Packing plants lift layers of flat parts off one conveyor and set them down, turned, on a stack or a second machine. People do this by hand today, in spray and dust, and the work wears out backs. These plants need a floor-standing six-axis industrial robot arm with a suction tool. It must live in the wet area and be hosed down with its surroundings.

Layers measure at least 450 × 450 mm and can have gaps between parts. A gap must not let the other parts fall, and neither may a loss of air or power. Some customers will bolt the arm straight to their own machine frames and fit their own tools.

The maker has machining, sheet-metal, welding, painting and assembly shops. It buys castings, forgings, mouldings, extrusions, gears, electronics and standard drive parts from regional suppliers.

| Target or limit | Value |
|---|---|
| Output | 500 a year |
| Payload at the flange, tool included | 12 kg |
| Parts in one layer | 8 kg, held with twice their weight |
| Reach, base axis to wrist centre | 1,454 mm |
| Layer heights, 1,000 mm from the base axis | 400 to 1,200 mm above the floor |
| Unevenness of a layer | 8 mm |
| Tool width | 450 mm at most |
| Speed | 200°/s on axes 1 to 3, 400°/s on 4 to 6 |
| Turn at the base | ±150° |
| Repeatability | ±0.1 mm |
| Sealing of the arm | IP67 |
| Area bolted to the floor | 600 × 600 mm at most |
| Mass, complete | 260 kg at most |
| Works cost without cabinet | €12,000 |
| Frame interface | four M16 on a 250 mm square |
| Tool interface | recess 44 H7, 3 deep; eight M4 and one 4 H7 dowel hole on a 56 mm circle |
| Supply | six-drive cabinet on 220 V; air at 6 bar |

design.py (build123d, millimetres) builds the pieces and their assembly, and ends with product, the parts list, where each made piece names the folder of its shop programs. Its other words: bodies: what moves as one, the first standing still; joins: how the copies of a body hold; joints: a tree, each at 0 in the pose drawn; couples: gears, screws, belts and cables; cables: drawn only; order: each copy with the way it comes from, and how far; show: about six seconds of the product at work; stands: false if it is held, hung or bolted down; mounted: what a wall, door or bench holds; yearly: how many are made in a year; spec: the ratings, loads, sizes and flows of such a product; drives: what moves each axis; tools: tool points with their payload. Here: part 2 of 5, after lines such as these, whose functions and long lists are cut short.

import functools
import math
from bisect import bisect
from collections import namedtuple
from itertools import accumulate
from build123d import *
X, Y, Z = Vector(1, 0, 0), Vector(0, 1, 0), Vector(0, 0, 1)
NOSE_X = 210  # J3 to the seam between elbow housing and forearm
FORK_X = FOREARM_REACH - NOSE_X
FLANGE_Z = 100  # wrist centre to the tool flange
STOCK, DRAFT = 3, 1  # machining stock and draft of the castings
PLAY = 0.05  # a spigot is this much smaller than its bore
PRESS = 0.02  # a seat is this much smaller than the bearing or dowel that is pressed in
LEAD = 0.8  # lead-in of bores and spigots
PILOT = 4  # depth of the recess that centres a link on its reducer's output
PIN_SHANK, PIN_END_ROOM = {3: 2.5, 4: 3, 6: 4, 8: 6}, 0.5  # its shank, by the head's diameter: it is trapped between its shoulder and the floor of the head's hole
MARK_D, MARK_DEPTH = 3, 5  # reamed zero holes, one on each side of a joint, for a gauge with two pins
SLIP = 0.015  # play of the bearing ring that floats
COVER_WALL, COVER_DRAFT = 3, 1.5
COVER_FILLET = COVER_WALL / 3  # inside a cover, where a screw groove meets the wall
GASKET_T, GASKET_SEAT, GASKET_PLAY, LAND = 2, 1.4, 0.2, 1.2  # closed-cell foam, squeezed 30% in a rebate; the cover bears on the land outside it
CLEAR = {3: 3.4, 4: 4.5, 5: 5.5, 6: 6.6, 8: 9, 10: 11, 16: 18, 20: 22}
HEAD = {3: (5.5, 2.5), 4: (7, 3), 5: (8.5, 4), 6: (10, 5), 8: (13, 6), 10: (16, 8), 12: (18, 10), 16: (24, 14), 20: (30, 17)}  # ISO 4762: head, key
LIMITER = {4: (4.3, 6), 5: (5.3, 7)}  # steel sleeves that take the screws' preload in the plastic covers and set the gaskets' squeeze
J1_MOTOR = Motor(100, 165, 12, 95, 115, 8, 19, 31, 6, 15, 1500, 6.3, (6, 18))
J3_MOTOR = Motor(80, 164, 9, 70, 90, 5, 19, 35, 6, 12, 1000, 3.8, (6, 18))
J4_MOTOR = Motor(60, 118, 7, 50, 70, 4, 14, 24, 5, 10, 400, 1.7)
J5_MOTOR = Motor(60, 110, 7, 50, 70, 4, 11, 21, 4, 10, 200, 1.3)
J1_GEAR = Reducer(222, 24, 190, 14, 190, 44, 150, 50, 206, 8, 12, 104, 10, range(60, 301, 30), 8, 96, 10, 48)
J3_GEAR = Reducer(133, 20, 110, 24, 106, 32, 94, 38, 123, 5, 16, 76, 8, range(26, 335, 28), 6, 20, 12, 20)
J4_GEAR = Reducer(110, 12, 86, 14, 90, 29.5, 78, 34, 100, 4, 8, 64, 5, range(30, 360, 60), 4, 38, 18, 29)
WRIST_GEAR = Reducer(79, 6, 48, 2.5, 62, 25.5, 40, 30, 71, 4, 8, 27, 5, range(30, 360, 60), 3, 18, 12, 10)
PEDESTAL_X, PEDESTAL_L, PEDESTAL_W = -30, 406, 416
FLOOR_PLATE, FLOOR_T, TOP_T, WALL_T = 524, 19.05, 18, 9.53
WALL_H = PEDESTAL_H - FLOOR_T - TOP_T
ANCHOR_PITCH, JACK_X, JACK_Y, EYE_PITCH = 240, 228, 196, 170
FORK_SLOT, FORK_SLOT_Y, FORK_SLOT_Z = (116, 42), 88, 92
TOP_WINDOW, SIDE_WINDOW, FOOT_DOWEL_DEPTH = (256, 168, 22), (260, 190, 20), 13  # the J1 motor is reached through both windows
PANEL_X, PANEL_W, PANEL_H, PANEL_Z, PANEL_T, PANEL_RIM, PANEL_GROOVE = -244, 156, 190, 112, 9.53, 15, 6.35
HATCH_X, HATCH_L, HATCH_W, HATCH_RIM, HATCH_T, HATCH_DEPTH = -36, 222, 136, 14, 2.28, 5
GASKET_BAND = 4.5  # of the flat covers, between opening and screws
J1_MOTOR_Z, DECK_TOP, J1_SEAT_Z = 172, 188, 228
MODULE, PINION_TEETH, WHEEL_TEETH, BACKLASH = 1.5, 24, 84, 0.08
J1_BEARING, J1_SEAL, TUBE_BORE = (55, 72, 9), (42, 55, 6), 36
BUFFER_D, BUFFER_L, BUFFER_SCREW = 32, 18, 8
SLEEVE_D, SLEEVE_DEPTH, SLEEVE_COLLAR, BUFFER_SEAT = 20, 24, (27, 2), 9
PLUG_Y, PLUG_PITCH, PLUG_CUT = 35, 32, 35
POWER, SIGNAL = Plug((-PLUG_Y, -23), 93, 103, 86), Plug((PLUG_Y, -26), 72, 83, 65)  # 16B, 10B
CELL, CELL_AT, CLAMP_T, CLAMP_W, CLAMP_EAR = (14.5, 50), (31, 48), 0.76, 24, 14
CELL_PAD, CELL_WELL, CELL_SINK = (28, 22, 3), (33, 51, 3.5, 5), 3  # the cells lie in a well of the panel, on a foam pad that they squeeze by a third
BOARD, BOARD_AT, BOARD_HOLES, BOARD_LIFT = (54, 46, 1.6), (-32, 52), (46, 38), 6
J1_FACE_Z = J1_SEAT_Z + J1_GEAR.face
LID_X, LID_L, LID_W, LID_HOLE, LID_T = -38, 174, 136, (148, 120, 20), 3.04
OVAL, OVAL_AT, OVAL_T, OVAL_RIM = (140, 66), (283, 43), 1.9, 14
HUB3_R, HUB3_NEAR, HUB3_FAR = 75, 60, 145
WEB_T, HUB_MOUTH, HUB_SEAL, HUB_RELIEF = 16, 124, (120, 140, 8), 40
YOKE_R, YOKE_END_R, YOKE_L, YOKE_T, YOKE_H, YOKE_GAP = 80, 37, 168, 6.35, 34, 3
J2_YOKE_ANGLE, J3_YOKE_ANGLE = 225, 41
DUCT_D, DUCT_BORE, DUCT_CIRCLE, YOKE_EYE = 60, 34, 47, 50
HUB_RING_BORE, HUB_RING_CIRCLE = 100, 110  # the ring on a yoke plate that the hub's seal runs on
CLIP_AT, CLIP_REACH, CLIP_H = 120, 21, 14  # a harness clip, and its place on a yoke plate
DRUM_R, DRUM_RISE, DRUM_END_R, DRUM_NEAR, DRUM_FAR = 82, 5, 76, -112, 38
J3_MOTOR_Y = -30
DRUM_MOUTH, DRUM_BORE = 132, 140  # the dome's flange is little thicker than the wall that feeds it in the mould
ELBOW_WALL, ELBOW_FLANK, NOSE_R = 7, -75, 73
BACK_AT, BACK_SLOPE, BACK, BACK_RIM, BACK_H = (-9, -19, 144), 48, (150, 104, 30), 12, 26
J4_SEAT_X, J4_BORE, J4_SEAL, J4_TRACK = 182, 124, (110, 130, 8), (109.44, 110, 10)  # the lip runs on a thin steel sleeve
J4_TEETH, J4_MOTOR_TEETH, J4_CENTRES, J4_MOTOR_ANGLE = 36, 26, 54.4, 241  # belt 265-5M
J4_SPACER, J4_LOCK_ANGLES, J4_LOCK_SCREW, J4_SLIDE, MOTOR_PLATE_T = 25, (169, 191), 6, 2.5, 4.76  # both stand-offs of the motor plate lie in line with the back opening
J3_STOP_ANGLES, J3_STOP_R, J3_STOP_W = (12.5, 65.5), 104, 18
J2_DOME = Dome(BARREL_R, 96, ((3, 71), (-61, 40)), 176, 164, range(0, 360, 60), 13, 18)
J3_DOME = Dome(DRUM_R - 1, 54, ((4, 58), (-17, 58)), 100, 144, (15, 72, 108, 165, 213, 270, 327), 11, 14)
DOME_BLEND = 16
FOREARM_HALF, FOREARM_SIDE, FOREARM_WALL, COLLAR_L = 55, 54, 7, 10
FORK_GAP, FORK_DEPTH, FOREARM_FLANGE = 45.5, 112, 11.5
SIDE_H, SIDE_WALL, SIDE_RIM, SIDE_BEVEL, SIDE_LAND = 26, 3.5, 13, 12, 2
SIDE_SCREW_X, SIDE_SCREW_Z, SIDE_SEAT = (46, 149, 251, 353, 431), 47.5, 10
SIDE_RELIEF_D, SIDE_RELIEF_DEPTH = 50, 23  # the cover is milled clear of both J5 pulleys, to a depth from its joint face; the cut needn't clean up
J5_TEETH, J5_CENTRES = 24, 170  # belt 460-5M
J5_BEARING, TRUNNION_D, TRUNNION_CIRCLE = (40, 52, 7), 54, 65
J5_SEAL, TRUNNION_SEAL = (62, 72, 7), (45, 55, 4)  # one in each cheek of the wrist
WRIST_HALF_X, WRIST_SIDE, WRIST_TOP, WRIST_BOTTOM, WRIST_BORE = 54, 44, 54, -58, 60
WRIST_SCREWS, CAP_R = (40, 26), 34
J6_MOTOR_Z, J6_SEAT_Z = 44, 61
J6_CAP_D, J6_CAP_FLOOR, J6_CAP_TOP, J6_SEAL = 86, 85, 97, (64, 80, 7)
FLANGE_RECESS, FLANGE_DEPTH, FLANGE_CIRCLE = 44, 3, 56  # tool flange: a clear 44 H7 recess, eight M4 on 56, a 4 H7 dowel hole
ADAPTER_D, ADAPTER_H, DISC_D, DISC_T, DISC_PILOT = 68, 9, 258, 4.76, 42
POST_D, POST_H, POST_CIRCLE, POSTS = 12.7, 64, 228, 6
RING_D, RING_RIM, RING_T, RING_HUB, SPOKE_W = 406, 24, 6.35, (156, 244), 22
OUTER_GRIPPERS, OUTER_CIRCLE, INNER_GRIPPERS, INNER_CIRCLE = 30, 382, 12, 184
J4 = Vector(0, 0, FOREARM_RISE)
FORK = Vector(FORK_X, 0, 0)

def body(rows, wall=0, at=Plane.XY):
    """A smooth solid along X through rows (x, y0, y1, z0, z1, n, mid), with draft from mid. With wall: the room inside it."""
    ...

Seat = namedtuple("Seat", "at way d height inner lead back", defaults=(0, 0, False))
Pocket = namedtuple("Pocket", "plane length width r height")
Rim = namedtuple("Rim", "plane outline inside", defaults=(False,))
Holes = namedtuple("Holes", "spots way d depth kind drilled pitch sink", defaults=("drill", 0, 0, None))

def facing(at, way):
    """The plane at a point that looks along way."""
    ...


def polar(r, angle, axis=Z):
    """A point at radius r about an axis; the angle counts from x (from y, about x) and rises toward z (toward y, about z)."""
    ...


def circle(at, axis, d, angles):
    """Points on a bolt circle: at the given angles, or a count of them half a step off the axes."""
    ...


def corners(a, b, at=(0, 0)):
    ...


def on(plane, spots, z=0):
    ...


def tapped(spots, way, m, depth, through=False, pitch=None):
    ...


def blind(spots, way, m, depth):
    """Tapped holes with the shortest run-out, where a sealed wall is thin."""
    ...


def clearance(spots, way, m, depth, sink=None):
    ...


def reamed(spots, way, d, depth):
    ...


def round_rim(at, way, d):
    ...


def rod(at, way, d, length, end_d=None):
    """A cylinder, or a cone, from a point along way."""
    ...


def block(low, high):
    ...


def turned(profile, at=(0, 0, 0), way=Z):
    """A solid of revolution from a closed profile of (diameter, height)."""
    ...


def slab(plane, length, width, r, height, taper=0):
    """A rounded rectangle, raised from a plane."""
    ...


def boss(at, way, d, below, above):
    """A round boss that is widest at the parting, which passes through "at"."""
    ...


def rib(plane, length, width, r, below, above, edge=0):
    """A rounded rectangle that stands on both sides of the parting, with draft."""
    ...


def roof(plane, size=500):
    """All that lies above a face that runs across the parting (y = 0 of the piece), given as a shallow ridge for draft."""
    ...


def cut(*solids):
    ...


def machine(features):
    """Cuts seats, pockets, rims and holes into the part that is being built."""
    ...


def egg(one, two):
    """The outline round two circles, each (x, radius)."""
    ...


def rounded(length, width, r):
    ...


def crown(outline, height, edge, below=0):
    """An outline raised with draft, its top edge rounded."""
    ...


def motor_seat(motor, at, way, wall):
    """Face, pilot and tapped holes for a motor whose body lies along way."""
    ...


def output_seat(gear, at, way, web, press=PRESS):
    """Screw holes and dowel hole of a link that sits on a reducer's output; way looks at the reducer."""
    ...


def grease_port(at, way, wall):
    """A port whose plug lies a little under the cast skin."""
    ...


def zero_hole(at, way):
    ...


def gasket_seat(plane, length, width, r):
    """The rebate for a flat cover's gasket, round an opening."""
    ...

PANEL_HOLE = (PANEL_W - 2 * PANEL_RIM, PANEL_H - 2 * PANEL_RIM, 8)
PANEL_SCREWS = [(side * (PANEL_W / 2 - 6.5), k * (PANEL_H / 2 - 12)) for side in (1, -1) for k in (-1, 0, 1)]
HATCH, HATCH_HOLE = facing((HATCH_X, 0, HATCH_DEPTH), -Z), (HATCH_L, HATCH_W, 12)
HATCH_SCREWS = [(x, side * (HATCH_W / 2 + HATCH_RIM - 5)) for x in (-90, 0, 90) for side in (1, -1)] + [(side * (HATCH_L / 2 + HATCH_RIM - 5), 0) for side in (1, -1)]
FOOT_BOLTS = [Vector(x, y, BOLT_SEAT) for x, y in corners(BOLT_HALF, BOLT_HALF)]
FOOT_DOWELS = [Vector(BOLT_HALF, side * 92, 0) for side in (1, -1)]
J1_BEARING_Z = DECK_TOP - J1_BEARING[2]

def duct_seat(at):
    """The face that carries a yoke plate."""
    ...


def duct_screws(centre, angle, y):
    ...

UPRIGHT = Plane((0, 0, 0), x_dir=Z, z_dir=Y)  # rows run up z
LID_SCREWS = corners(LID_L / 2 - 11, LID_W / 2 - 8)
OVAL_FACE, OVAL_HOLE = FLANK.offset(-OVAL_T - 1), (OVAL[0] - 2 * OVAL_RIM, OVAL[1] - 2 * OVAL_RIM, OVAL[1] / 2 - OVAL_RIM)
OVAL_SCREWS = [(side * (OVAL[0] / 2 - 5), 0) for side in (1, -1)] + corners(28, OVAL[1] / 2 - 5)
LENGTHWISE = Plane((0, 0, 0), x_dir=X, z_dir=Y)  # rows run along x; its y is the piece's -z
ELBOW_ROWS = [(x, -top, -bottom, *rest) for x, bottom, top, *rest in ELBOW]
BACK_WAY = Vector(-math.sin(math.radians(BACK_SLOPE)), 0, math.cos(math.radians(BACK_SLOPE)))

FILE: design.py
BACK_FACE = Plane(BACK_AT, x_dir=Y.cross(BACK_WAY), z_dir=BACK_WAY)
BACK_SCREWS = corners(36, BACK[1] / 2 - 6.5) + [(side * (BACK[0] / 2 - 6.5), 0) for side in (1, -1)]
J3_DUCT, J3_YOKE_Y = polar(YOKE_L, J3_YOKE_ANGLE, Y), HUB3_FAR + YOKE_GAP
J3_DOME_AT = Vector(0, DRUM_NEAR, DRUM_RISE)
J4_BACK_X = J4_SEAT_X - J4_GEAR.back
J4_LOCKS = circle(J4 + X * J4_SEAT_X, X, J4_GEAR.circle, J4_LOCK_ANGLES)
J3_PORTS = [(polar(r, angle, Y) + Y * 4, polar(1, angle, Y)) for r, angle in ((DRUM_R - 1, 180), (DRUM_R - DRUM_RISE, 270))]
ELBOW_PORTS = [*(grease_port(at, way, 22) for at, way in J3_PORTS), zero_hole((-DRUM_END_R - 2, DRUM_FAR - 8, 0), -X), zero_hole(J4 + Vector(NOSE_X - 12, 0, NOSE_R), Z)]
ELBOW_FAR = [Seat(Y * DRUM_FAR, Y, 2 * DRUM_END_R + 3, 22, 96), Seat(Y * 15, Y, J3_GEAR.spigot, DRUM_FAR - 15, 70, DRUM_FAR - 15), *duct_seat(J3_DUCT + Y * J3_YOKE_Y),
             tapped(circle(Y * DRUM_FAR, Y, J3_GEAR.circle, J3_GEAR.count), Y, J3_GEAR.screw, 12), tapped(duct_screws(Vector(), J3_YOKE_ANGLE, J3_YOKE_Y), Y, 5, 10)]
ELBOW_NEAR = [Seat(J3_DOME_AT, -Y, 2 * DRUM_R + 4, STOCK + 1, 110), *motor_seat(J3_MOTOR, Y * J3_MOTOR_Y, -Y, 14), tapped(circle(J3_DOME_AT, Y, J3_DOME.circle, J3_DOME.angles), -Y, 4, 10),
              round_rim(J3_DOME_AT, -Y, 2 * J3_DOME.r)]
ELBOW_NOSE = [Seat(J4 + X * NOSE_X, X, 2 * NOSE_R + 4, STOCK + 2, 106), Seat(J4 + X * J4_SEAT_X, X, J4_BORE, NOSE_X - J4_SEAT_X, 74),
              Seat(J4 + X * (NOSE_X - J4_SEAL[2] - 1), X, J4_SEAL[1], J4_SEAL[2] + 1, J4_BORE - 30, J4_SEAL[2] + 1),
              Seat(J4 + X * (J4_BACK_X - 3), X, J4_GEAR.spigot, J4_GEAR.back + 3, 44, J4_GEAR.back + 3), Seat(J4 + X * J4_BACK_X, -X, 112, 4, 80, back=True),
              tapped(circle(J4 + X * J4_SEAT_X, X, J4_GEAR.circle, J4_GEAR.count), X, 4, J4_GEAR.back, through=True), tapped(J4_LOCKS, X, J4_LOCK_SCREW, J4_GEAR.back, through=True),
              round_rim(J4 + X * NOSE_X, X, 2 * NOSE_R)]
ELBOW_BACK = [Pocket(BACK_FACE, BACK[0] + 60, BACK[1] + 36, 10, STOCK + 2), tapped(on(BACK_FACE, BACK_SCREWS), BACK_WAY, 4, 9)]


@functools.cache
def elbow_outer():
    """The elbow housing as cast, parted on y = 0."""
    with BuildPart() as part:
        add(body(ELBOW_ROWS, at=LENGTHWISE))
        cut(roof(BACK_FACE.offset(STOCK)), block((-200, -200, -100), (300, ELBOW_FLANK, 300)))
        cut(roof(Plane((-DRUM_R + 4, 0, 0), x_dir=Y, z_dir=Vector(-math.cos(math.radians(9)), 0, math.sin(math.radians(9))))))
        stations = ((DRUM_NEAR - STOCK, DRUM_R - 1, DRUM_RISE), (0, DRUM_R + 1.2, DRUM_RISE), (DRUM_FAR + STOCK, DRUM_END_R, 0))
        add(Solid.make_loft([Wire.make_circle(r, facing((0, y, rise), Y)) for y, r, rise in stations], ruled=True))
        add(turned([(0, 186), (2 * NOSE_R - 10, 186), (2 * NOSE_R, 194), (2 * NOSE_R, NOSE_X + 6), (0, NOSE_X + 6)], J4, X))
        cut(roof(facing(J4 + X * (NOSE_X + STOCK), X)))
        add(boss(J3_DUCT, Y, DUCT_D + 5, 10, J3_YOKE_Y + STOCK))
        fillet(part.edges(Select.NEW), 10)
        for stop in (polar(1, angle, Y) for angle in J3_STOP_ANGLES):
            add(rib(Plane(stop * (J3_STOP_R - 18), x_dir=stop, z_dir=Y), 36, J3_STOP_W, 5, 14, HUB3_NEAR - 4))
        web = polar(1, J3_STOP_ANGLES[0] + 7, Y)
        add(rib(Plane(web * (J3_STOP_R - 19), x_dir=web, z_dir=Y), 32, J3_STOP_W, 5, 12, 30))
    return part.part


@functools.cache
def elbow_room():
    """The elbow housing's core, with prints at dome, reducer, nose, duct and back."""
    with BuildPart() as part:
        add(body(ELBOW_ROWS, ELBOW_WALL, at=LENGTHWISE))
        cut(slab(BACK_FACE.offset(-14), 600, 400, 10, 200), block((-200, -200, -100), (300, ELBOW_FLANK + ELBOW_WALL, 300)), block((J4_BACK_X - 2, -200, -100), (300, 200, 300)),
            block((-200, -200, -100), (-56, 200, 300)))
        cut(rod(Y * (J3_MOTOR_Y - STOCK - 1), Y, 136, 100), rod(Y * 6, Y, 2 * DRUM_END_R + 6, 60), block((-100, -200, -100), (50, 200, 40)))
        add(slab(BACK_FACE.offset(-24), BACK[0] - 2 * BACK_RIM, BACK[1] - 2 * BACK_RIM, BACK[2] - BACK_RIM, 54))
        add(turned([(0, DRUM_NEAR - 35), (DRUM_MOUTH, DRUM_NEAR - 35), (DRUM_MOUTH, DRUM_NEAR + 16), (DRUM_BORE, DRUM_NEAR + 24), (DRUM_BORE, J3_MOTOR_Y - 8),
                    (DRUM_BORE - 10, J3_MOTOR_Y - STOCK), (0, J3_MOTOR_Y - STOCK)], Z * DRUM_RISE, Y))
        add(turned([(0, J3_MOTOR_Y - 9), (46, J3_MOTOR_Y - 9), (46, J3_MOTOR_Y + 14), (114, J3_MOTOR_Y + 14), (124, J3_MOTOR_Y + 19), (124, 14), (114, 19), (J3_GEAR.spigot - 2 * STOCK, 19),
                    (J3_GEAR.spigot - 2 * STOCK, DRUM_FAR + 35), (0, DRUM_FAR + 35)], way=Y))
        add(turned([(0, J4_BACK_X - 9), (J4_GEAR.spigot - 2 * STOCK, J4_BACK_X - 9), (J4_GEAR.spigot - 2 * STOCK, J4_SEAT_X + STOCK), (J4_BORE - 2 * STOCK, J4_SEAT_X + STOCK),
                    (J4_BORE - 2 * STOCK, NOSE_X + 35), (0, NOSE_X + 39)], J4, X))
        add(turned([(0, 10), (DUCT_BORE + 12, 10), (DUCT_BORE + 12, J3_YOKE_Y - 30), (DUCT_BORE, J3_YOKE_Y - 18), (DUCT_BORE, J3_YOKE_Y + 30), (0, J3_YOKE_Y + 30)], J3_DUCT, Y))
    return part.part


def make_elbow_housing():
    with BuildPart() as part:
        add(elbow_outer())
        cut(elbow_room())
        machine(ELBOW_FAR + ELBOW_NEAR + ELBOW_NOSE + ELBOW_BACK + ELBOW_PORTS)
    return part.part


# ================================================================ forearm
def side_outline(inset=0):
    """The outline of the forearm's side: square at the collar, round about J5."""
    half, start = FOREARM_HALF - inset, COLLAR_L + 1 + inset
    with BuildSketch() as outline:
        with BuildLine():
            Polyline((FORK_X, half), (start, half), (start, -half), (FORK_X, -half))
            ThreePointArc((FORK_X, -half), (FORK_X + half, 0), (FORK_X, half))
        make_face()
        fillet(outline.vertices().group_by(Axis.X)[0], max(20 - inset, 6))
    return outline.sketch.face()


SIDE_SCREWS = [(x, side * SIDE_SCREW_Z) for x in SIDE_SCREW_X for side in (1, -1)] + [tuple(FORK + polar(SIDE_SCREW_Z, a))[:2] for a in (75, 0, -75)] + [(COLLAR_L + 8.5, 0)]
J4_FACE_X = J4_SEAT_X + J4_GEAR.face - NOSE_X
FOREARM_WEB = 12
J5_MOTOR_X = FORK_X - J5_CENTRES
J5_PLATE_SCREWS = corners(43, 31)
FOREARM_FACES = [Pocket(facing(((COLLAR_L + FORK_X + 70) / 2, side * FOREARM_SIDE, 0), Y * side), FORK_X + 70 - COLLAR_L, 2 * FOREARM_HALF + 30, 10, 20) for side in (-1, 1)]
FOREARM_TAPS = [[tapped([Vector(x, side * FOREARM_SIDE, z) for x, z in SIDE_SCREWS if (x > FORK_X - FORK_DEPTH) == fork], Y * side, 4, 8.5 if fork else 7.5, through=fork) for fork in (False, True)] for side in (-1, 1)]
FOREARM_NEAR = [FOREARM_FACES[0], Seat(FORK - Y * (FORK_GAP - 1), -Y, WRIST_GEAR.neck, FOREARM_SIDE - FORK_GAP + 1, 0, FOREARM_SIDE - FORK_GAP + 1), *FOREARM_TAPS[0],
                tapped(circle(FORK - Y * FOREARM_SIDE, Y, WRIST_GEAR.circle, WRIST_GEAR.count) + [Vector(J5_MOTOR_X + x, -FOREARM_SIDE, z) for x, z in J5_PLATE_SCREWS], -Y, 4, FOREARM_FLANGE, through=True)]
FOREARM_FAR = [FOREARM_FACES[1], Seat(FORK + Y * (FORK_GAP - 1), Y, TRUNNION_D, FOREARM_SIDE - FORK_GAP + 1, 0, FOREARM_SIDE - FORK_GAP + 1), *FOREARM_TAPS[1],
               tapped(circle(FORK + Y * FOREARM_SIDE, Y, TRUNNION_CIRCLE, 4), Y, 4, 9, through=True)]
FOREARM_END = [Seat(X * -10, -X, J4_SEAL[0] + 10, STOCK + 2, 60), Seat(X * 1, -X, 2 * NOSE_R + 6, 11, J4_TRACK[0] + 4 * PRESS), Seat(X * (J4_FACE_X - PILOT), -X, J4_GEAR.neck + 3, J4_FACE_X - PILOT + 10, 30),
               Seat(X * J4_FACE_X, -X, J4_GEAR.out, PILOT, 30, PILOT), Seat(X * (J4_FACE_X + FOREARM_WEB + 3), -X, 46, FOREARM_WEB + 3),
               Seat(X * (J4_FACE_X + FOREARM_WEB), X, 75, 4, 44, back=True), *output_seat(J4_GEAR, X * J4_FACE_X, -X, FOREARM_WEB)]
FORK_WALL, ACCESS_D, LUG_T = 9, 10, 7
ACCESS_PORTS = circle(X * (FORK_X - FORK_DEPTH), X, J4_GEAR.out_circle, J4_GEAR.out_angles)  # a straight driver reaches the J4 output screws through them
FOREARM_CLIP = facing((100, -CLIP_H, 0), Y)
FOREARM_JIG = [tapped(ACCESS_PORTS, X, ACCESS_D, FORK_WALL, through=True, pitch=1), tapped(on(FOREARM_CLIP, [(0, CLIP_REACH)]), Y, 4, LUG_T, through=True),
               zero_hole((COLLAR_L - 4, 0, NOSE_R), Z), zero_hole(FORK + Vector(0, FOREARM_SIDE - 4, -FOREARM_HALF), -Z)]


@functools.cache
def forearm_outer():
    """The forearm as cast, parted on y = 0."""
    with BuildPart() as part:
        outline = facing((0, 0, 0), Y) * side_outline(-1)
        for side in (1, -1):
            extrude(outline, FOREARM_SIDE + STOCK, dir=Y * side, taper=DRAFT)
        with BuildSketch(Plane.XZ) as collar:
            with BuildLine():
                Polyline((70, 50), (70, 0), (-16, 0), (-16, J4_SEAL[0] / 2 + STOCK), (-STOCK, J4_SEAL[0] / 2 + STOCK), (-STOCK + 2, NOSE_R), (COLLAR_L + 2, NOSE_R))
                Spline((COLLAR_L + 2, NOSE_R), (36, 63), (70, 50), tangents=((1, -0.15), (1, -0.25)))
            make_face()
        revolve(axis=Axis.X)
        cut(roof(facing(X * (-10 - STOCK), -X)))
    return part.part


@functools.cache
def forearm_room():
    """The forearm's core: the tube, its windows, the gap of the fork and the bores, with their prints."""
    half, start, end = FOREARM_HALF - FOREARM_WALL, J4_FACE_X + FOREARM_WEB + 2, FORK_X - FORK_DEPTH - FORK_WALL
    window = FOREARM_HALF - SIDE_RIM - 1
    with BuildPart() as part:
        add(slab(facing(((start + end) / 2, FOREARM_FLANGE - FOREARM_SIDE, 0), Y), end - start, 2 * half, 8, 2 * (FOREARM_SIDE - FOREARM_FLANGE)))
        add(slab(facing(((26 + end - 2) / 2, 0, 0), Y), end - 2 - 26, 2 * window, 14, FOREARM_SIDE + 30))
        add(slab(facing((132, 0, 0), -Y), 212, 2 * window, 14, FOREARM_SIDE + 30))
        add(slab(facing((J5_MOTOR_X, 0, 0), -Y), J5_MOTOR.frame + 12, 2 * window, 6, FOREARM_SIDE + 30))
        add(slab(Plane((FORK_X - FORK_DEPTH + 100, 0, -FOREARM_HALF - 25)), 200, 2 * FORK_GAP, 12, 2 * FOREARM_HALF + 50))
        add([rod(FORK, -Y, WRIST_GEAR.neck - 2 * STOCK, FOREARM_SIDE + 30), rod(FORK, Y, TRUNNION_D - 2 * STOCK, FOREARM_SIDE + 30)])
        add(turned([(0, -45), (J4_GEAR.out - 6, -43), (J4_GEAR.out - 6, J4_FACE_X - STOCK), (40, J4_FACE_X - STOCK), (40, start + 5), (0, start + 5)], way=X))
        cut(slab(FOREARM_CLIP.offset(-LUG_T) * Pos(0, CLIP_REACH + 13), 16, 40, 5, LUG_T))
    return part.part


def make_forearm():
    with BuildPart() as part:
        add(forearm_outer())
        cut(forearm_room())
        machine(FOREARM_NEAR + FOREARM_FAR + FOREARM_END + FOREARM_JIG)
    return part.part


# ================================================================ wrist housing
J5_SEAT_Y = -FOREARM_SIDE - WRIST_GEAR.flange
J5_FACE_Y = J5_SEAT_Y + WRIST_GEAR.face
J5_BEARING_Y = WRIST_SIDE - TRUNNION_SEAL[2] - 0.5 - J5_BEARING[2]
J5_WEB, WRIST_ROOM_X = 3.5, 44.5  # under the washers, and half the room
WRIST_AIR = [Vector(WRIST_HALF_X - 2.5, 10, z) for z in (-36, 30)]  # the tool's air, and its signals
WRIST_PORTS = [tapped(WRIST_AIR, X, 10, 7, through=True, pitch=1)._replace(sink=(16, 3)), reamed([Vector(WRIST_HALF_X - 0.5, WRIST_AIR[0].Y, 0)], X, MARK_D, MARK_DEPTH - 1)]
WRIST_NEAR = [Seat(Y * -WRIST_SIDE, -Y, 90, STOCK + 1, 40), Seat(Y * (J5_FACE_Y - PILOT), -Y, WRIST_GEAR.neck + 3, WRIST_SIDE + J5_FACE_Y - PILOT),
              Seat(Y * (J5_SEAL[2] - WRIST_SIDE), -Y, J5_SEAL[1], J5_SEAL[2], 50, J5_SEAL[2]), Seat(Y * J5_FACE_Y, -Y, WRIST_GEAR.out, PILOT, 0, PILOT), *output_seat(WRIST_GEAR, Y * J5_FACE_Y, -Y, J5_WEB)]
WRIST_FAR = [Seat(Y * WRIST_SIDE, Y, 90, STOCK + 1, 36), Seat(Y * (WRIST_SIDE - TRUNNION_SEAL[2]), Y, TRUNNION_SEAL[1], TRUNNION_SEAL[2], 0, TRUNNION_SEAL[2]),
             Seat(Y * J5_BEARING_Y, Y, J5_BEARING[1] - PRESS, J5_BEARING[2] + 0.5, 0, J5_BEARING[2] + 0.5), Seat(Y * 27, Y, 48, J5_BEARING_Y - 27), Seat(Y * (J5_FACE_Y + J5_WEB), Y, 38, 6)]
WRIST_OVER = [Pocket(Plane.XY.offset(WRIST_TOP), 2 * WRIST_HALF_X + 12, 2 * WRIST_SIDE + 10, 10, STOCK + 2), Seat(Z * 40, Z, WRIST_BORE, WRIST_TOP - 40, 0, WRIST_TOP - 40),
              tapped(on(Plane.XY, corners(*WRIST_SCREWS), WRIST_TOP), Z, 4, 9)]
WRIST_UNDER = [Pocket(facing(Z * WRIST_BOTTOM, -Z), 2 * WRIST_HALF_X + 12, 2 * WRIST_SIDE + 10, 10, STOCK + 2), tapped(on(Plane.XY, corners(*WRIST_SCREWS), WRIST_BOTTOM), -Z, 4, 8)]


@functools.cache
def wrist_outer():
    """The wrist housing as cast, parted on y = 0."""
    rows = [(z, -WRIST_HALF_X + less, WRIST_HALF_X - less, -WRIST_SIDE + 1.5, WRIST_SIDE - 1.5, 3, 0) for z, less in ((WRIST_BOTTOM - 6, 1), (0, 0), (WRIST_TOP + 6, 1))]
    with BuildPart() as part:
        add(body(rows, at=UPRIGHT))
        cut(roof(Plane.XY.offset(WRIST_TOP + STOCK)), roof(facing(Z * (WRIST_BOTTOM - STOCK), -Z)))
        add(boss((0, 0, 0), Y, 86, WRIST_SIDE + STOCK - 1, WRIST_SIDE + STOCK - 1))
        cut(rod(Y * (J5_FACE_Y - PILOT - STOCK), -Y, WRIST_GEAR.neck - 5, 20, WRIST_GEAR.neck - 2), rod(Y * (J5_FACE_Y - STOCK), -Y, WRIST_GEAR.out - 8, PILOT + 1, WRIST_GEAR.out - 6))
    return part.part


@functools.cache
def wrist_room():
    """The wrist housing's core, with prints at both ends and the trunnion."""
    with BuildPart() as part:
        add(slab(Plane((0, 4, WRIST_BOTTOM + 13)), 2 * WRIST_ROOM_X, 52, 12, WRIST_TOP - WRIST_BOTTOM - 26))
        add(slab(Plane((0, 3.5, WRIST_BOTTOM - 30)), 62, 53, 10, 50))
        add(turned([(0, 36), (WRIST_BORE - 5, 36), (WRIST_BORE - 5, WRIST_TOP + 28), (0, WRIST_TOP + 30)]))
        add(rod((0, 0, 0), Y, 43, WRIST_SIDE + 30))
    return part.part


def make_wrist_housing():
    with BuildPart() as part:
        add(wrist_outer())
        cut(wrist_room())
        machine(WRIST_NEAR + WRIST_FAR + WRIST_OVER + WRIST_UNDER + WRIST_PORTS)
    return part.part


# ================================================================ forearm covers (z = 0 on the joint face)
SIDE_FACE = [Pocket(facing(((COLLAR_L + FORK_X + FOREARM_HALF) / 2, 0, 0), -Z), FORK_X + FOREARM_HALF + 10, 2 * FOREARM_HALF + 16, 10, STOCK)]
SIDE_RELIEFS = [Seat(Vector(x, 0, SIDE_RELIEF_DEPTH), -Z, SIDE_RELIEF_D, STOCK) for x in (J5_MOTOR_X, FORK_X)]
SIDE_HOLES = [clearance(on(Plane.XY, SIDE_SCREWS, SIDE_SEAT), Z, 4, SIDE_SEAT + 1, sink=(8, SIDE_H - SIDE_SEAT))]


@functools.cache
def side_outer():
    """A forearm cover as cast: bevelled, and parted on its rim."""
    with BuildPart() as part:
        extrude(side_outline().moved(Pos(0, 0, -2)), SIDE_H + 2, dir=Z, taper=2 * DRAFT)
        chamfer(part.faces().sort_by(Axis.Z)[-1].edges(), SIDE_BEVEL, SIDE_BEVEL)
        fillet([edge for group in part.edges().group_by(Axis.Z)[-3::2] for edge in group], 9)
    return part.part


@functools.cache
def side_room():
    """The cover's core and its print; it leaves a rim for the screws."""
    with BuildPart() as part:
        extrude(side_outline(SIDE_RIM - 1).moved(Pos(0, 0, -16)), SIDE_H + 16 - SIDE_WALL, dir=Z, taper=2 * DRAFT)
        fillet(part.faces().sort_by(Axis.Z)[-1].edges(), 4)
    return part.part


def make_belt_cover():
    """The same piece closes the far side, where the hose runs."""
    with BuildPart() as part:
        add(side_outer())
        cut(side_room())
        machine(SIDE_FACE + SIDE_RELIEFS + SIDE_HOLES)
        extrude(side_outline(SIDE_LAND), GASKET_SEAT, dir=Z, mode=Mode.SUBTRACT)
    return part.part


# ================================================================ moulded covers (z = 0 on the joint face)
Cover = namedtuple("Cover", "outer room rim outline screws screw well seat height")


def outward(cover, spot):
    """From a screw toward the nearest rim."""
    return (cover.rim.closest_points(Vertex(*spot, 0))[0] - Vector(spot)).normalized()


def wells(cover, wall=0):
    """The grooves that lead to a cover's screws, open toward its rim; with wall, the bulges that they make inside."""
    grooves = []
    for spot in cover.screws:
        out = outward(cover, spot)
        floor, width = Plane(Vector(*spot, cover.seat - wall) + out * 10, x_dir=out, z_dir=Z), cover.well + 2 * wall
        with BuildPart() as groove:
            for z in (0, cover.height / 2, cover.height):
                with BuildSketch(floor.offset(z)):
                    SlotCenterToCenter(20, width + 2 * z * math.tan(math.radians(DRAFT)))
            loft()
        grooves.append(groove.part)
    return grooves


def cover_outside(cover):
    """All that the cavity shapes."""
    with BuildPart() as part:
        add(cover.outer)
        cut(*wells(cover))
    return part.part


def cover_inside(cover):
    """All that the core shapes: the room, less bulges and screw tubes with their webs to the wall, the gasket's rebate and the holes for the limiters."""
    hole = LIMITER[cover.screw][1] + PLAY
    with BuildPart() as part:
        add(cover.room)
        cut(*wells(cover, COVER_WALL))
        fillet(part.edges(Select.NEW), COVER_FILLET)
        cut(*(rod((*spot, 0), Z, hole + 3.4, cover.seat, hole + 4) for spot in cover.screws))
        cut(*(slab(Plane(Vector(*spot, cover.seat) + outward(cover, spot) * 6, x_dir=outward(cover, spot), z_dir=-Z), 8, 2.2, 0.5, cover.seat, DRAFT) for spot in cover.screws))
        extrude(cover.outline(LAND), GASKET_SEAT, dir=Z, taper=3)
        add([rod((*spot, -1), Z, hole + 0.3, cover.seat + 1, hole) for spot in cover.screws])
    return part.part


def moulded(cover):
    with BuildPart() as part:
        add(cover_outside(cover))
        cut(cover_inside(cover))
    return part.part


def dome_body(dome, inset):
    """A ribbed dome's skin, or with inset its room: a round barrel, and an egg over motor and plugs. Its x points up on the robot."""
    with BuildPart() as part:
        add(crown(Face(Wire.make_circle(dome.r - inset)), dome.barrel - inset, 24 - inset, below=bool(inset)))
        add(crown(egg(*((x, r - inset) for x, r in dome.egg)), dome.height - inset, 17 - inset, below=bool(inset)))
        fillet([edge for edge in part.edges(Select.NEW) if edge.bounding_box().max.Z > 5], DOME_BLEND + inset)
    return part.part


def dome_outline(dome, inset):
    """The barrel's circle, and the egg's small end where it stands out."""
    (lobe_x, lobe_r), r = dome.egg[1], dome.r - inset
    if lobe_r - lobe_x < dome.r:
        return Face(Wire.make_circle(r))
    a, b, lobe = dome.r + DOME_BLEND, lobe_r + DOME_BLEND, X * lobe_x
    turn = math.degrees(math.acos((a * a - b * b + lobe_x ** 2) / (2 * a * lobe_x)))
    starts, ends = [polar(r, side * turn) for side in (1, -1)], [lobe + (polar(a, side * turn) - lobe) * ((lobe_r - inset) / b) for side in (1, -1)]
    with BuildSketch() as outline:
        with BuildLine():
            ThreePointArc(starts[1], (r, 0), starts[0])
            ThreePointArc(ends[0], lobe - X * (lobe_r - inset), ends[1])
            for start, end, side in zip(starts, ends, (1, -1)):
                RadiusArc(start, end, side * (DOME_BLEND + inset))
        make_face()
    return outline.sketch.face()


def dome_screws(dome):
    return [(p.Z, p.X) for p in circle((0, 0, 0), Y, dome.circle, dome.angles)]


@functools.cache
def dome_cover(dome, screw):
    return Cover(dome_body(dome, 0), dome_body(dome, COVER_WALL), Wire.make_circle(dome.r), functools.partial(dome_outline, dome), dome_screws(dome), screw, dome.groove, dome.seat, dome.height)


def plain_cover(outline, height, edge, screws, seat):
    return Cover(crown(outline(0), height, edge), crown(outline(COVER_WALL), height - COVER_WALL, edge - COVER_WALL, below=1), outline(0).outer_wire(), outline, screws, 4, 8.5, seat, height)


def yoke_outline(inset=0):
    return egg((0, YOKE_R - inset), (YOKE_L, YOKE_END_R - inset))


YOKE_SCREWS = [(-YOKE_R + 6.5, 0), *((x, side * y) for x, y in ((-19, 71), (62, 59.5), (132, 41)) for side in (1, -1))]
YOKE_SEAT, BACK_SEAT, CAP_SEAT, CAP_H, CAP_CROWN = 8, 8, 4, 16, 150


def yoke_cover():
    return plain_cover(yoke_outline, YOKE_H, 10, YOKE_SCREWS, YOKE_SEAT)


def back_outline(inset):
    return rounded(BACK[0] - 2 * inset, BACK[1] - 2 * inset, BACK[2] - inset)


def back_cover():
    return plain_cover(back_outline, BACK_H, 20, BACK_SCREWS, BACK_SEAT)


def cap_outline(inset):
    return rounded(2 * (WRIST_HALF_X - 1 - inset), 2 * (WRIST_SIDE - 1.5 - inset), CAP_R - inset)


def cap_body(inset):
    """The wrist cap's skin, or with inset its room: a low wall under a spherical crown."""
    with BuildPart() as part:
        extrude(cap_outline(inset).moved(Pos(0, 0, -bool(inset))), CAP_H + 2, dir=Z, taper=COVER_DRAFT)
        with Locations(Pos(0, 0, CAP_H - CAP_CROWN) * Rot(0, 90, 0)):
            Sphere(CAP_CROWN - inset, mode=Mode.INTERSECT)
    return part.part


def wrist_cap():
    return Cover(cap_body(0), cap_body(COVER_WALL), cap_outline(0).outer_wire(), cap_outline, corners(*WRIST_SCREWS), 4, 8.5, CAP_SEAT, CAP_H)


def make_shoulder_dome():
    return moulded(dome_cover(J2_DOME, 5))


def make_elbow_dome():
    return moulded(dome_cover(J3_DOME, 4))


def make_yoke_cover():
    return moulded(yoke_cover())


def make_back_cover():
    return moulded(back_cover())


def make_wrist_cap():
    return moulded(wrist_cap())


# ================================================================ plates
# A cut plate: its outline, thickness, laser-cut openings (faces), the holes that are drilled afterwards, and the edges that are chamfered.
Plate = namedtuple("Plate", "outline t openings holes rims", defaults=((), (), ()))


def rounds(spots, d):
    return [Face(Wire.make_circle(d / 2, Plane((*spot, 0)))) for spot in spots]


def windows(spots, length, width, r, angle=0):
    with BuildSketch() as shape:
        SlotOverall(length, width) if 2 * r >= width else RectangleRounded(length, width, r)
    return [shape.sketch.face().moved(Pos(*spot) * Rot(0, 0, angle)) for spot in spots]


def plate_taps(spots, m, t, pitch=None):
    return tapped(on(Plane.XY, spots, t), Z, m, t, through=True, pitch=pitch)


def both_faces(t):
    """The upper and the lower face of a plate whose openings are symmetric about y."""
    return Plane.XY.offset(t), Plane((0, 0, 0), x_dir=-X, z_dir=-Z)


def flat(points):
    return [(p.X, p.Y) for p in points]


def plate_part(plate):
    with BuildPart() as part:
        with BuildSketch():
            add(plate.outline)
            if plate.openings:
                add(plate.openings, mode=Mode.SUBTRACT)
        extrude(amount=plate.t)
        machine([*plate.holes, *plate.rims])
    return part.part


ANCHORS = [(i * ANCHOR_PITCH, j * ANCHOR_PITCH) for i in (-1, 0, 1) for j in (-1, 0, 1) if i or j]
END_WALL_W = PEDESTAL_W - 2 * WALL_T
PLUG_SCREWS = [spot for plug in (POWER, SIGNAL) for spot in corners(PLUG_PITCH / 2, plug.pitch / 2, plug.at)]
BOARD_SCREWS = corners(BOARD_HOLES[0] / 2, BOARD_HOLES[1] / 2, BOARD_AT)
CLAMP_SPAN = 2 * CELL[0] + 2 * CLAMP_T + 0.6
CLAMP_SCREWS = [(side * (CLAMP_SPAN / 2 + CLAMP_EAR - 5), 0) for side in (1, -1)]
AIR_INLET, EARTH_STUD = (0, -70), (0, 4)
J4_MOTOR_AT = polar(J4_CENTRES, J4_MOTOR_ANGLE)
J4_PLATE_SCREWS = flat(circle((0, 0, 0), Z, J4_GEAR.circle, J4_LOCK_ANGLES))
HUB_RING_SCREWS = flat(circle((0, 0, 0), Z, HUB_RING_CIRCLE, range(30, 360, 60)))
FLANGE_SCREWS = circle((0, 0, 0), Z, FLANGE_CIRCLE, 8)
FLANGE_DOWEL = circle((0, 0, 0), Z, FLANGE_CIRCLE, [0])
POST_SPOTS = circle((0, 0, 0), Z, POST_CIRCLE, range(0, 360, 360 // POSTS))
OUTER_ANGLES, INNER_ANGLES = ([(k + 0.5) * 360 / count for k in range(count)] for count in (OUTER_GRIPPERS, INNER_GRIPPERS))
EJECTOR = Rot(0, 0, 30) * Pos(58, 0, 0)
EJECTOR_SIZE, EJECTOR_SCREWS = (38, 52, 32), [(0, side * 19) for side in (1, -1)]
EJECTOR_PORTS, EJECTOR_DROP = {(-4, 0): 11, (12, 0): 8}, DISC_T + 13  # swivel elbows for air and signals reach down through the disc


def floor_plate():
    outline = rounded(FLOOR_PLATE, FLOOR_PLATE, 6)
    return Plate(outline, FLOOR_T, rounds([(0, 0)], 300), [clearance(on(Plane.XY, ANCHORS, FLOOR_T), Z, 20, FLOOR_T + 1), plate_taps(corners(JACK_X, JACK_Y), 12, FLOOR_T)],
                 [Rim(Plane.XY.offset(FLOOR_T), outline)])

def top_plate():
    shift, outline = Vector(-PEDESTAL_X, 0, 0), rounded(PEDESTAL_L, PEDESTAL_W, 3)
    return Plate(outline, TOP_T, windows([(HATCH_X - PEDESTAL_X, 0)], *TOP_WINDOW),
                 [plate_taps(flat(spot + shift for spot in FOOT_BOLTS), 16, TOP_T), plate_taps(corners(EYE_PITCH, EYE_PITCH), 10, TOP_T),
                  reamed([spot + shift + Z * TOP_T for spot in FOOT_DOWELS], Z, 10 - PRESS, FOOT_DOWEL_DEPTH)], [Rim(Plane.XY.offset(TOP_T), outline)])


def pedestal_wall(length, openings=()):
    """Its outer edges, and both rims of its openings, are broken by hand with a grinder at the welding bench."""
    outline, faces = Face.make_rect(length, WALL_H), both_faces(WALL_T)
    return Plate(outline, WALL_T, openings, rims=[Rim(faces[0], outline), *(Rim(plane, opening, inside=True) for plane in faces for opening in openings)])


def side_wall():
    return pedestal_wall(PEDESTAL_L)


def service_wall():
    return pedestal_wall(PEDESTAL_L, windows([(0, 0)], *SIDE_WINDOW))


def end_wall():
    return pedestal_wall(END_WALL_W, windows([(side * FORK_SLOT_Y, FORK_SLOT_Z - FLOOR_T - WALL_H / 2) for side in (1, -1)], *FORK_SLOT, 5))


def base_hatch():
    return Plate(rounded(HATCH_L + 2 * HATCH_RIM, HATCH_W + 2 * HATCH_RIM, 19), HATCH_T, rounds(HATCH_SCREWS, CLEAR[4]))


PANEL_SEAT = gasket_seat(facing((0, 0, 0), -Z), *PANEL_HOLE)
PANEL_INSIDE = [Pocket(facing((*CELL_AT, CELL_WELL[3]), -Z), *CELL_WELL), blind(on(Plane.XY, [(CELL_AT[0] + x, CELL_AT[1]) for x, _ in CLAMP_SCREWS] + [EARTH_STUD]), -Z, 4, 6.4),
                blind(on(Plane.XY, BOARD_SCREWS), -Z, 3, 5.5)]


def connector_panel():
    """So thick that the screw holes inside its gasket stay blind."""
    return Plate(rounded(PANEL_W, PANEL_H, 5), PANEL_T, [face for plug in (POWER, SIGNAL) for face in windows([plug.at], PLUG_CUT, plug.cut, 2)],
                 [clearance(on(Plane.XY, PANEL_SCREWS, PANEL_T), Z, 5, PANEL_T + 1), blind(on(Plane.XY, PLUG_SCREWS, PANEL_T), Z, 4, 6.2), plate_taps([AIR_INLET], 10, PANEL_T, 1)])


def band_gasket(length, width, r):
    """It lies round an opening, inside the screws."""
    band = GASKET_BAND - GASKET_PLAY
    return Plate(windows([(0, 0)], length + 2 * band, width + 2 * band, r + band)[0], GASKET_T, windows([(0, 0)], length, width, r))


def cover_gasket(outline, opening, screws, d):
    """It lies under a cover's wall, and seals round each screw or limiter of diameter d."""
    return Plate(outline, GASKET_T, [opening, *rounds(screws, d + 0.1)])


def dome_gasket(dome, m):
    return cover_gasket(dome_outline(dome, LAND + GASKET_PLAY), *rounds([(0, 0)], dome.circle - m - 7), dome_screws(dome), LIMITER[m][1])


def yoke_gasket():
    with BuildSketch() as opening:
        add(egg((0, YOKE_R - 12), (120, YOKE_END_R)))
        with Locations((YOKE_L, 0)):
            Circle(YOKE_END_R - 7.5)
        fillet([v for v in opening.vertices() if v.X > 142 and abs(v.Y) > 1], 4)
    return cover_gasket(yoke_outline(LAND + GASKET_PLAY), opening.sketch.face(), YOKE_SCREWS, LIMITER[4][1])


GASKETS = {
    "Hatch": lambda: band_gasket(*HATCH_HOLE), "Panel": lambda: band_gasket(*PANEL_HOLE), "Lid": lambda: band_gasket(*LID_HOLE), "Oval": lambda: band_gasket(*OVAL_HOLE),
    "Shoulder": lambda: dome_gasket(J2_DOME, 5), "Elbow": lambda: dome_gasket(J3_DOME, 4), "Yoke": yoke_gasket,
    "Back": lambda: cover_gasket(back_outline(LAND + GASKET_PLAY), back_outline(BACK_RIM), BACK_SCREWS, LIMITER[4][1]),
    "Side": lambda: cover_gasket(side_outline(SIDE_LAND + GASKET_PLAY), side_outline(SIDE_RIM), SIDE_SCREWS, 4),
    "Cap": lambda: cover_gasket(cap_outline(LAND + GASKET_PLAY), cap_outline(13), corners(*WRIST_SCREWS), LIMITER[4][1]),
}


def turret_lid():
    return Plate(rounded(LID_L, LID_W, 8), LID_T, rounds(LID_SCREWS, CLEAR[5]))


def oval_cover():
    return Plate(windows([(0, 0)], *OVAL, OVAL[1])[0], OVAL_T, rounds(OVAL_SCREWS, CLEAR[4]))


def yoke_plate():
    return Plate(yoke_outline(), YOKE_T, rounds([(0, 0)], YOKE_EYE) + rounds([(YOKE_L, 0)], DUCT_BORE),
                 [clearance(circle((YOKE_L, 0, YOKE_T), Z, DUCT_CIRCLE, 4), Z, 5, YOKE_T + 1), clearance(on(Plane.XY, HUB_RING_SCREWS, YOKE_T), Z, 4, YOKE_T + 1),
                  plate_taps(YOKE_SCREWS + [(CLIP_AT, CLIP_REACH)], 4, YOKE_T)])


def j4_motor_plate():
    """It slides on two stand-offs along the line of centres to tension the belt."""
    half, (x, y, _), (left, right, top) = J4_MOTOR.frame / 2 + 2, J4_MOTOR_AT, (-60, -38, 20)
    with BuildSketch() as outline:
        Polygon((right, top), (left, top), (left, y - half), (x + half, y - half), (x + half, y + half), (right + 6, y + half), align=None)
        fillet(outline.vertices().group_by(Axis.Y)[0], 10)
        fillet([v for v in outline.vertices() if v.Y > y], 6)
    slot = CLEAR[J4_LOCK_SCREW]
    return Plate(outline.sketch.face(), MOTOR_PLATE_T, rounds([(x, y)], J4_MOTOR.pilot + 0.3) + windows(J4_PLATE_SCREWS, slot + 2 * J4_SLIDE, slot, slot, J4_MOTOR_ANGLE),
                 [plate_taps(flat(circle(J4_MOTOR_AT, Z, J4_MOTOR.circle, 4)), 4, MOTOR_PLATE_T)])


def j5_motor_plate():
    return Plate(rounded(104, 77, 6), MOTOR_PLATE_T, rounds([(0, 0)], J5_MOTOR.pilot + 0.3) + windows(J5_PLATE_SCREWS, 8.5, 4.5, 4.5),
                 [plate_taps(flat(circle((0, 0, 0), Z, J5_MOTOR.circle, 4)), 4, MOTOR_PLATE_T)])


def tool_disc():
    """Its bore centres it on the adapter, and the dowel lets it go on one way only."""
    small = [*flat(FLANGE_SCREWS), *(tuple((EJECTOR * Pos(*spot)).position)[:2] for spot in EJECTOR_SCREWS)]
    ports = [face for spot, d in EJECTOR_PORTS.items() for face in rounds(flat([(EJECTOR * Pos(*spot)).position]), d + 1)]
    return Plate(Face(Wire.make_circle(DISC_D / 2)), DISC_T, rounds([(0, 0)], DISC_PILOT - 4) + ports + rounds(small, CLEAR[4]) + rounds(flat(POST_SPOTS), CLEAR[5]),
                 [Seat(Z * -0.5, Z, DISC_PILOT, DISC_T + 0.5, 0, DISC_T + 0.5), reamed([FLANGE_DOWEL[0] + Z * DISC_T], Z, 4, DISC_T + 1)])


def gripper_ring():
    with BuildSketch() as gaps:
        Circle(RING_D / 2 - RING_RIM)
        Circle(RING_HUB[1] / 2, mode=Mode.SUBTRACT)
        with PolarLocations(RING_D / 4, POSTS):
            Rectangle(RING_D / 2, SPOKE_W, mode=Mode.SUBTRACT)
        fillet(gaps.vertices(), 8)
    spots = flat(circle((0, 0, 0), Z, OUTER_CIRCLE, OUTER_ANGLES) + circle((0, 0, 0), Z, INNER_CIRCLE, INNER_ANGLES))
    outline, openings = Face(Wire.make_circle(RING_D / 2)), [*gaps.sketch.faces(), *rounds([(0, 0)], RING_HUB[0])]
    return Plate(outline, RING_T, [*openings, *rounds(flat(POST_SPOTS), CLEAR[5])], [plate_taps(spots, 12, RING_T, 1)],
                 [Rim(plane, face, face is not outline) for plane in both_faces(RING_T) for face in (outline, *openings)])


def make_floor_plate():
    return plate_part(floor_plate())


def make_top_plate():
    return plate_part(top_plate())


def make_side_wall():
    return plate_part(side_wall())


def make_service_wall():
    return plate_part(service_wall())


def make_end_wall():
    return plate_part(end_wall())


def make_base_hatch():
    return plate_part(base_hatch())


def make_connector_panel():
    plane, length, width, r, depth = PANEL_SEAT
    with BuildPart() as part:
        add(plate_part(connector_panel()))
        with BuildSketch(plane):
            RectangleRounded(length, width, r)
            RectangleRounded(length - 2 * PANEL_GROOVE, width - 2 * PANEL_GROOVE, r - PANEL_GROOVE, mode=Mode.SUBTRACT)
        extrude(amount=depth, mode=Mode.SUBTRACT)
        machine(PANEL_INSIDE)
    return part.part


def make_turret_lid():
    return plate_part(turret_lid())


def make_oval_cover():
    return plate_part(oval_cover())


def make_yoke_plate():
    return plate_part(yoke_plate())


def make_j4_motor_plate():
    return plate_part(j4_motor_plate())


def make_j5_motor_plate():
    return plate_part(j5_motor_plate())


def make_hatch_gasket():
    return plate_part(GASKETS["Hatch"]())


def make_panel_gasket():
    return plate_part(GASKETS["Panel"]())


def make_lid_gasket():
    return plate_part(GASKETS["Lid"]())


def make_oval_gasket():
    return plate_part(GASKETS["Oval"]())


def make_shoulder_gasket():
    return plate_part(GASKETS["Shoulder"]())


def make_elbow_gasket():
    return plate_part(GASKETS["Elbow"]())


def make_yoke_gasket():
    return plate_part(GASKETS["Yoke"]())


def make_back_gasket():
    return plate_part(GASKETS["Back"]())


def make_side_gasket():
    return plate_part(GASKETS["Side"]())


def make_cap_gasket():
    return plate_part(GASKETS["Cap"]())


def make_tool_disc():
    return plate_part(tool_disc())


def make_gripper_ring():
    return plate_part(gripper_ring())


def make_cell_clamp():
    """A hat of sheet that presses both cells into their pad."""
    half, top, t = CLAMP_SPAN / 2, CELL[0] - CELL_SINK + CLAMP_T, CLAMP_T
    with BuildPart() as part:
        with BuildSketch(Plane.XZ) as hat:
            right = [(half + CLAMP_EAR, 0), (half + CLAMP_EAR, t), (half, t), (half, top)]
            inner = [(half - t, top - t), (half - t, 0)]
            Polygon(*right, *[(-x, z) for x, z in reversed(right)], *[(-x, z) for x, z in reversed(inner)], *inner, align=None)
            for radius, spots in ((t, [(half, t), (half - t, top - t)]), (2 * t, [(half, top), (half - t, 0)])):
                fillet([v for v in hat.vertices() if any(math.dist((abs(v.X), v.Y), spot) < 0.01 for spot in spots)], radius)
        extrude(amount=CLAMP_W / 2, both=True)
        machine([clearance(on(Plane.XY, CLAMP_SCREWS, t), Z, 4, t + 1)])
    return part.part


BOARD_PLUGS = {"J1": (-13, -13), "J2": (-13, 9), "J3": (13, -2)}  # cell A, cell B, encoders


def make_backup_board():
    """Joins the two cells through diodes and feeds the six encoders; its test button and lamp are used with the panel off."""
    return plate_part(Plate(rounded(*BOARD[:2], 2), BOARD[2], rounds(corners(BOARD_HOLES[0] / 2, BOARD_HOLES[1] / 2), 3.2)))


# ================================================================ turned pieces
# A turned piece: its outside and its bore as (diameter, height) from the bottom up, and what is drilled afterwards.
Round = namedtuple("Round", "outside bore holes", defaults=((), ()))


def steps(*lands, lead=0.5):
    """An outside of lands (diameter, from, to), both ends chamfered."""
    points = [point for d, low, high in lands for point in ((d, low), (d, high))]
    (d0, z0), (d1, z1) = points[0], points[-1]
    return [(d0 - 2 * lead, z0), (d0, z0 + lead), *points[1:-1], (d1, z1 - lead), (d1 - 2 * lead, z1)]


def bores(*lands, lead=0.5):
    """A bore of lands (diameter, from, to), both mouths chamfered."""
    points = [point for d, low, high in lands for point in ((d, low), (d, high))]
    (d0, z0), (d1, z1) = points[0], points[-1]
    return [(d0 + 2 * lead, z0), (d0, z0 + lead), *points[1:-1], (d1, z1 - lead), (d1 + 2 * lead, z1)]


def round_part(shape):
    with BuildPart() as part:
        with BuildSketch(Plane.XZ):
            inside = shape.bore or [(0, shape.outside[0][1]), (0, shape.outside[-1][1])]
            Polygon(*[(d / 2, z) for d, z in (*shape.outside, *reversed(inside))], align=None)
        revolve(axis=Axis.Z)
        machine(shape.holes)
    return part.part


def keyway(bore, key, low, high):
    return block((0, -key / 2, low), (key_top(bore, key) + 0.3, key / 2, high))


def key_top(bore, key):
    return bore / 2 + key / 2 - 0.5


def key(bore, width, low, high):
    return block((0, -width / 2 + 0.02, low), (key_top(bore, width), width / 2 - 0.02, high))


def gear_outline(teeth):
    """Involute teeth of 20 degrees, one of them on +x."""
    pitch = MODULE * teeth / 2
    base, tip, root = pitch * math.cos(math.radians(20)), pitch + MODULE, pitch - 1.25 * MODULE
    involute = lambda r: math.sqrt(max(r / base, 1) ** 2 - 1) - math.acos(min(base / r, 1))
    half = lambda r: math.degrees((math.pi * MODULE / 2 - BACKLASH) / (2 * pitch) + involute(pitch) - involute(r))
    start, step, edges = max(root, base), 360 / teeth, []
    radii = (start, (start + tip) / 2, tip)
    for k in range(teeth):
        at = k * step
        edges += [Edge.make_three_point_arc(*(polar(r, at + side * half(r)) for r in radii)) for side in (-1, 1)]
        edges += [Edge.make_line(polar(root, at + side * half(start)), polar(start, at + side * half(start))) for side in (-1, 1) if start > root]
        edges.append(Edge.make_three_point_arc(*(polar(tip, at + side * half(tip)) for side in (-1, 0, 1))))
        edges.append(Edge.make_three_point_arc(*(polar(root, a) for a in (at + half(start), at + step / 2, at + step - half(start)))))
    return Face(Wire(edges))


def toothed(shape, teeth, low, high):
    """A turned blank with its tooth gaps cut between two heights."""
    with BuildPart() as part:
        add(round_part(shape))
        with BuildSketch(Plane.XY.offset(low)):
            Circle(MODULE * (teeth + 4) / 2)
            add(gear_outline(teeth), mode=Mode.SUBTRACT)
        extrude(amount=high - low, mode=Mode.SUBTRACT)
    return part.part


WHEEL_FACE, PINION_FACE = (11, 24), (12, 27)  # where the teeth begin and end
WHEEL_TOP = J1_SEAT_Z - J1_GEAR.back - 2 - J1_BEARING_Z
WHEEL_PILOT, WHEEL_SEAT = 70, 17
WHEEL_SCREWS = circle(Z * WHEEL_SEAT, Z, 84, 6)
WHEEL = Round(steps((J1_BEARING[0] + PRESS, 0, J1_BEARING[2]), (61, J1_BEARING[2], WHEEL_FACE[0]), (MODULE * (WHEEL_TEETH + 2), *WHEEL_FACE), (J1_GEAR.input_d, WHEEL_FACE[1], WHEEL_TOP)),
              bores((46, 0, WHEEL_TOP - 4), (WHEEL_PILOT, WHEEL_TOP - 4, WHEEL_TOP)), [clearance(WHEEL_SCREWS, -Z, 5, WHEEL_TOP - WHEEL_SEAT + 1, sink=(9.5, WHEEL_SEAT - WHEEL_FACE[0]))])
PINION = Round(steps((30, 0, PINION_FACE[0]), (MODULE * (PINION_TEETH + 2), *PINION_FACE), lead=0.3), bores((J1_MOTOR.shaft, 0, PINION_FACE[1])))
END_WASHER = Plate(rounds([(0, 0)], 25)[0], 4.76, rounds([(0, 0)], CLEAR[6]))  # it spans the pinion's bore, clear of the shaft's end
TUBE_SCREWS = circle((0, 0, 0), Z, 58, 4)
J1_TUBE = Round(steps((J1_SEAL[0], J1_MOTOR_Z - 8 - J1_FACE_Z, -5), (J1_GEAR.bore - PLAY, -5, 0), (68, 0, 4), lead=LEAD), bores((TUBE_BORE, J1_MOTOR_Z - 8 - J1_FACE_Z, 4), lead=1),
                [clearance([spot + Z * 4 for spot in TUBE_SCREWS], Z, 4, 5)])
SLEEVE_FLANGE = (52, 3)
J4_SLEEVE = Round(steps((J4_GEAR.bore - 1.5, -70, -SLEEVE_FLANGE[1]), (SLEEVE_FLANGE[0], -SLEEVE_FLANGE[1], 0)), bores((23, -70, 0)))
BUFFER = Round([(BUFFER_D, SLEEVE_COLLAR[1]), (BUFFER_D, BUFFER_L)], [(SLEEVE_D, SLEEVE_COLLAR[1]), (SLEEVE_D, BUFFER_L)])
BUFFER_SLEEVE = Round(steps((SLEEVE_D - PLAY, -SLEEVE_DEPTH, 0), (SLEEVE_COLLAR[0], 0, SLEEVE_COLLAR[1]), (SLEEVE_D - 2 * PLAY, SLEEVE_COLLAR[1], BUFFER_L), lead=LEAD),
                      bores((CLEAR[BUFFER_SCREW], -SLEEVE_DEPTH, BUFFER_SEAT), (HEAD[BUFFER_SCREW][0] + 1, BUFFER_SEAT, BUFFER_L)))
HUB_RING_H = YOKE_GAP + HUB_SEAL[2]
HUB_RING = Round(steps((HUB_SEAL[0], -HUB_RING_H, 0), lead=1), bores((HUB_RING_BORE, -HUB_RING_H, 0), lead=1), [blind(on(Plane.XY, HUB_RING_SCREWS), Z, 4, 7.5)])
TRUNNION_L = FOREARM_SIDE - J5_BEARING_Y
TRUNNION_SHOULDER = J5_BEARING[2] + 0.4 - TRUNNION_L  # the bearing floats, inside the seal; the reducer locates the wrist
TRUNNION_TRACK = (TRUNNION_SEAL[0], TRUNNION_SHOULDER + 0.5, FORK_GAP - FOREARM_SIDE)
TRUNNION = Round(steps((J5_BEARING[0] - SLIP, -TRUNNION_L, TRUNNION_SHOULDER), (TRUNNION_D - PLAY, FORK_GAP - FOREARM_SIDE, 0), (76, 0, 4)),
                 bores((32, -TRUNNION_L, 4), lead=1), [clearance(circle(Z * 4, Z, TRUNNION_CIRCLE, 4), Z, 4, 5)])
TRUNNION.outside[3:3] = [(TRUNNION_SEAL[0] - 1.5, TRUNNION_SHOULDER), *((TRUNNION_SEAL[0], z) for z in TRUNNION_TRACK[1:])]  # the seal's track, with its lead-in
J6_FLANGE_TOP, J6_FACE_Z = J6_SEAT_Z + WRIST_GEAR.flange, J6_SEAT_Z + WRIST_GEAR.face
J6_CAP = Round(steps((J6_CAP_D, J6_SEAT_Z + 0.5, J6_CAP_TOP), lead=LEAD),
               bores((WRIST_GEAR.d + 1, J6_SEAT_Z + 0.5, J6_FLANGE_TOP), (WRIST_GEAR.neck, J6_FLANGE_TOP, J6_CAP_FLOOR), (J6_SEAL[1], J6_CAP_FLOOR, J6_CAP_TOP)),
               [clearance(circle(Z * J6_CAP_FLOOR, Z, WRIST_GEAR.circle, WRIST_GEAR.count), Z, 4, J6_CAP_FLOOR - J6_FLANGE_TOP + 1), zero_hole((-J6_CAP_D / 2, 0, J6_CAP_FLOOR - 7), -X)])
FLANGE_BACK, FLANGE_SEAT = J6_FACE_Z - FLANGE_Z, -FLANGE_DEPTH - 3.5  # the low screw heads lie under the recess's floor
FLANGE_BOTTOM, FLANGE_RIM = FLANGE_BACK - PILOT, FLANGE_BACK - 1.5
FLANGE_BOLTS = circle(Z * FLANGE_SEAT, Z, WRIST_GEAR.out_circle, WRIST_GEAR.out_angles)
FLANGE_MARK = Holes([Vector(-J6_SEAL[0] / 2, 0, -1.7)], -X, 1.5, 1.5)  # over the J6 cap's zero hole
TOOL_FLANGE = Round(steps((48, FLANGE_BOTTOM, FLANGE_RIM), (J6_SEAL[0], FLANGE_RIM, 0)), bores((WRIST_GEAR.out, FLANGE_BOTTOM, FLANGE_BACK), (0, FLANGE_BACK, -FLANGE_DEPTH), (FLANGE_RECESS, -FLANGE_DEPTH, 0)),
                    [clearance(FLANGE_BOLTS, Z, 5, 4, sink=(9.5, 3.5)), tapped(FLANGE_SCREWS, Z, 4, -FLANGE_RIM, through=True), reamed(FLANGE_DOWEL, Z, 4, 5),
                     reamed([Vector(WRIST_GEAR.out_circle / 2, 0, -FLANGE_DEPTH)], Z, PIN_SHANK[WRIST_GEAR.dowel] - PRESS, 7), FLANGE_MARK])
ADAPTER_SPIGOT, TOOL_DOWEL, TOOL_DOWEL_DEPTH = FLANGE_DEPTH - 0.2, (4, 18), 4.5
ADAPTER_PLAY = 0.08  # the spigot's play takes up the scatter in the dowel's place
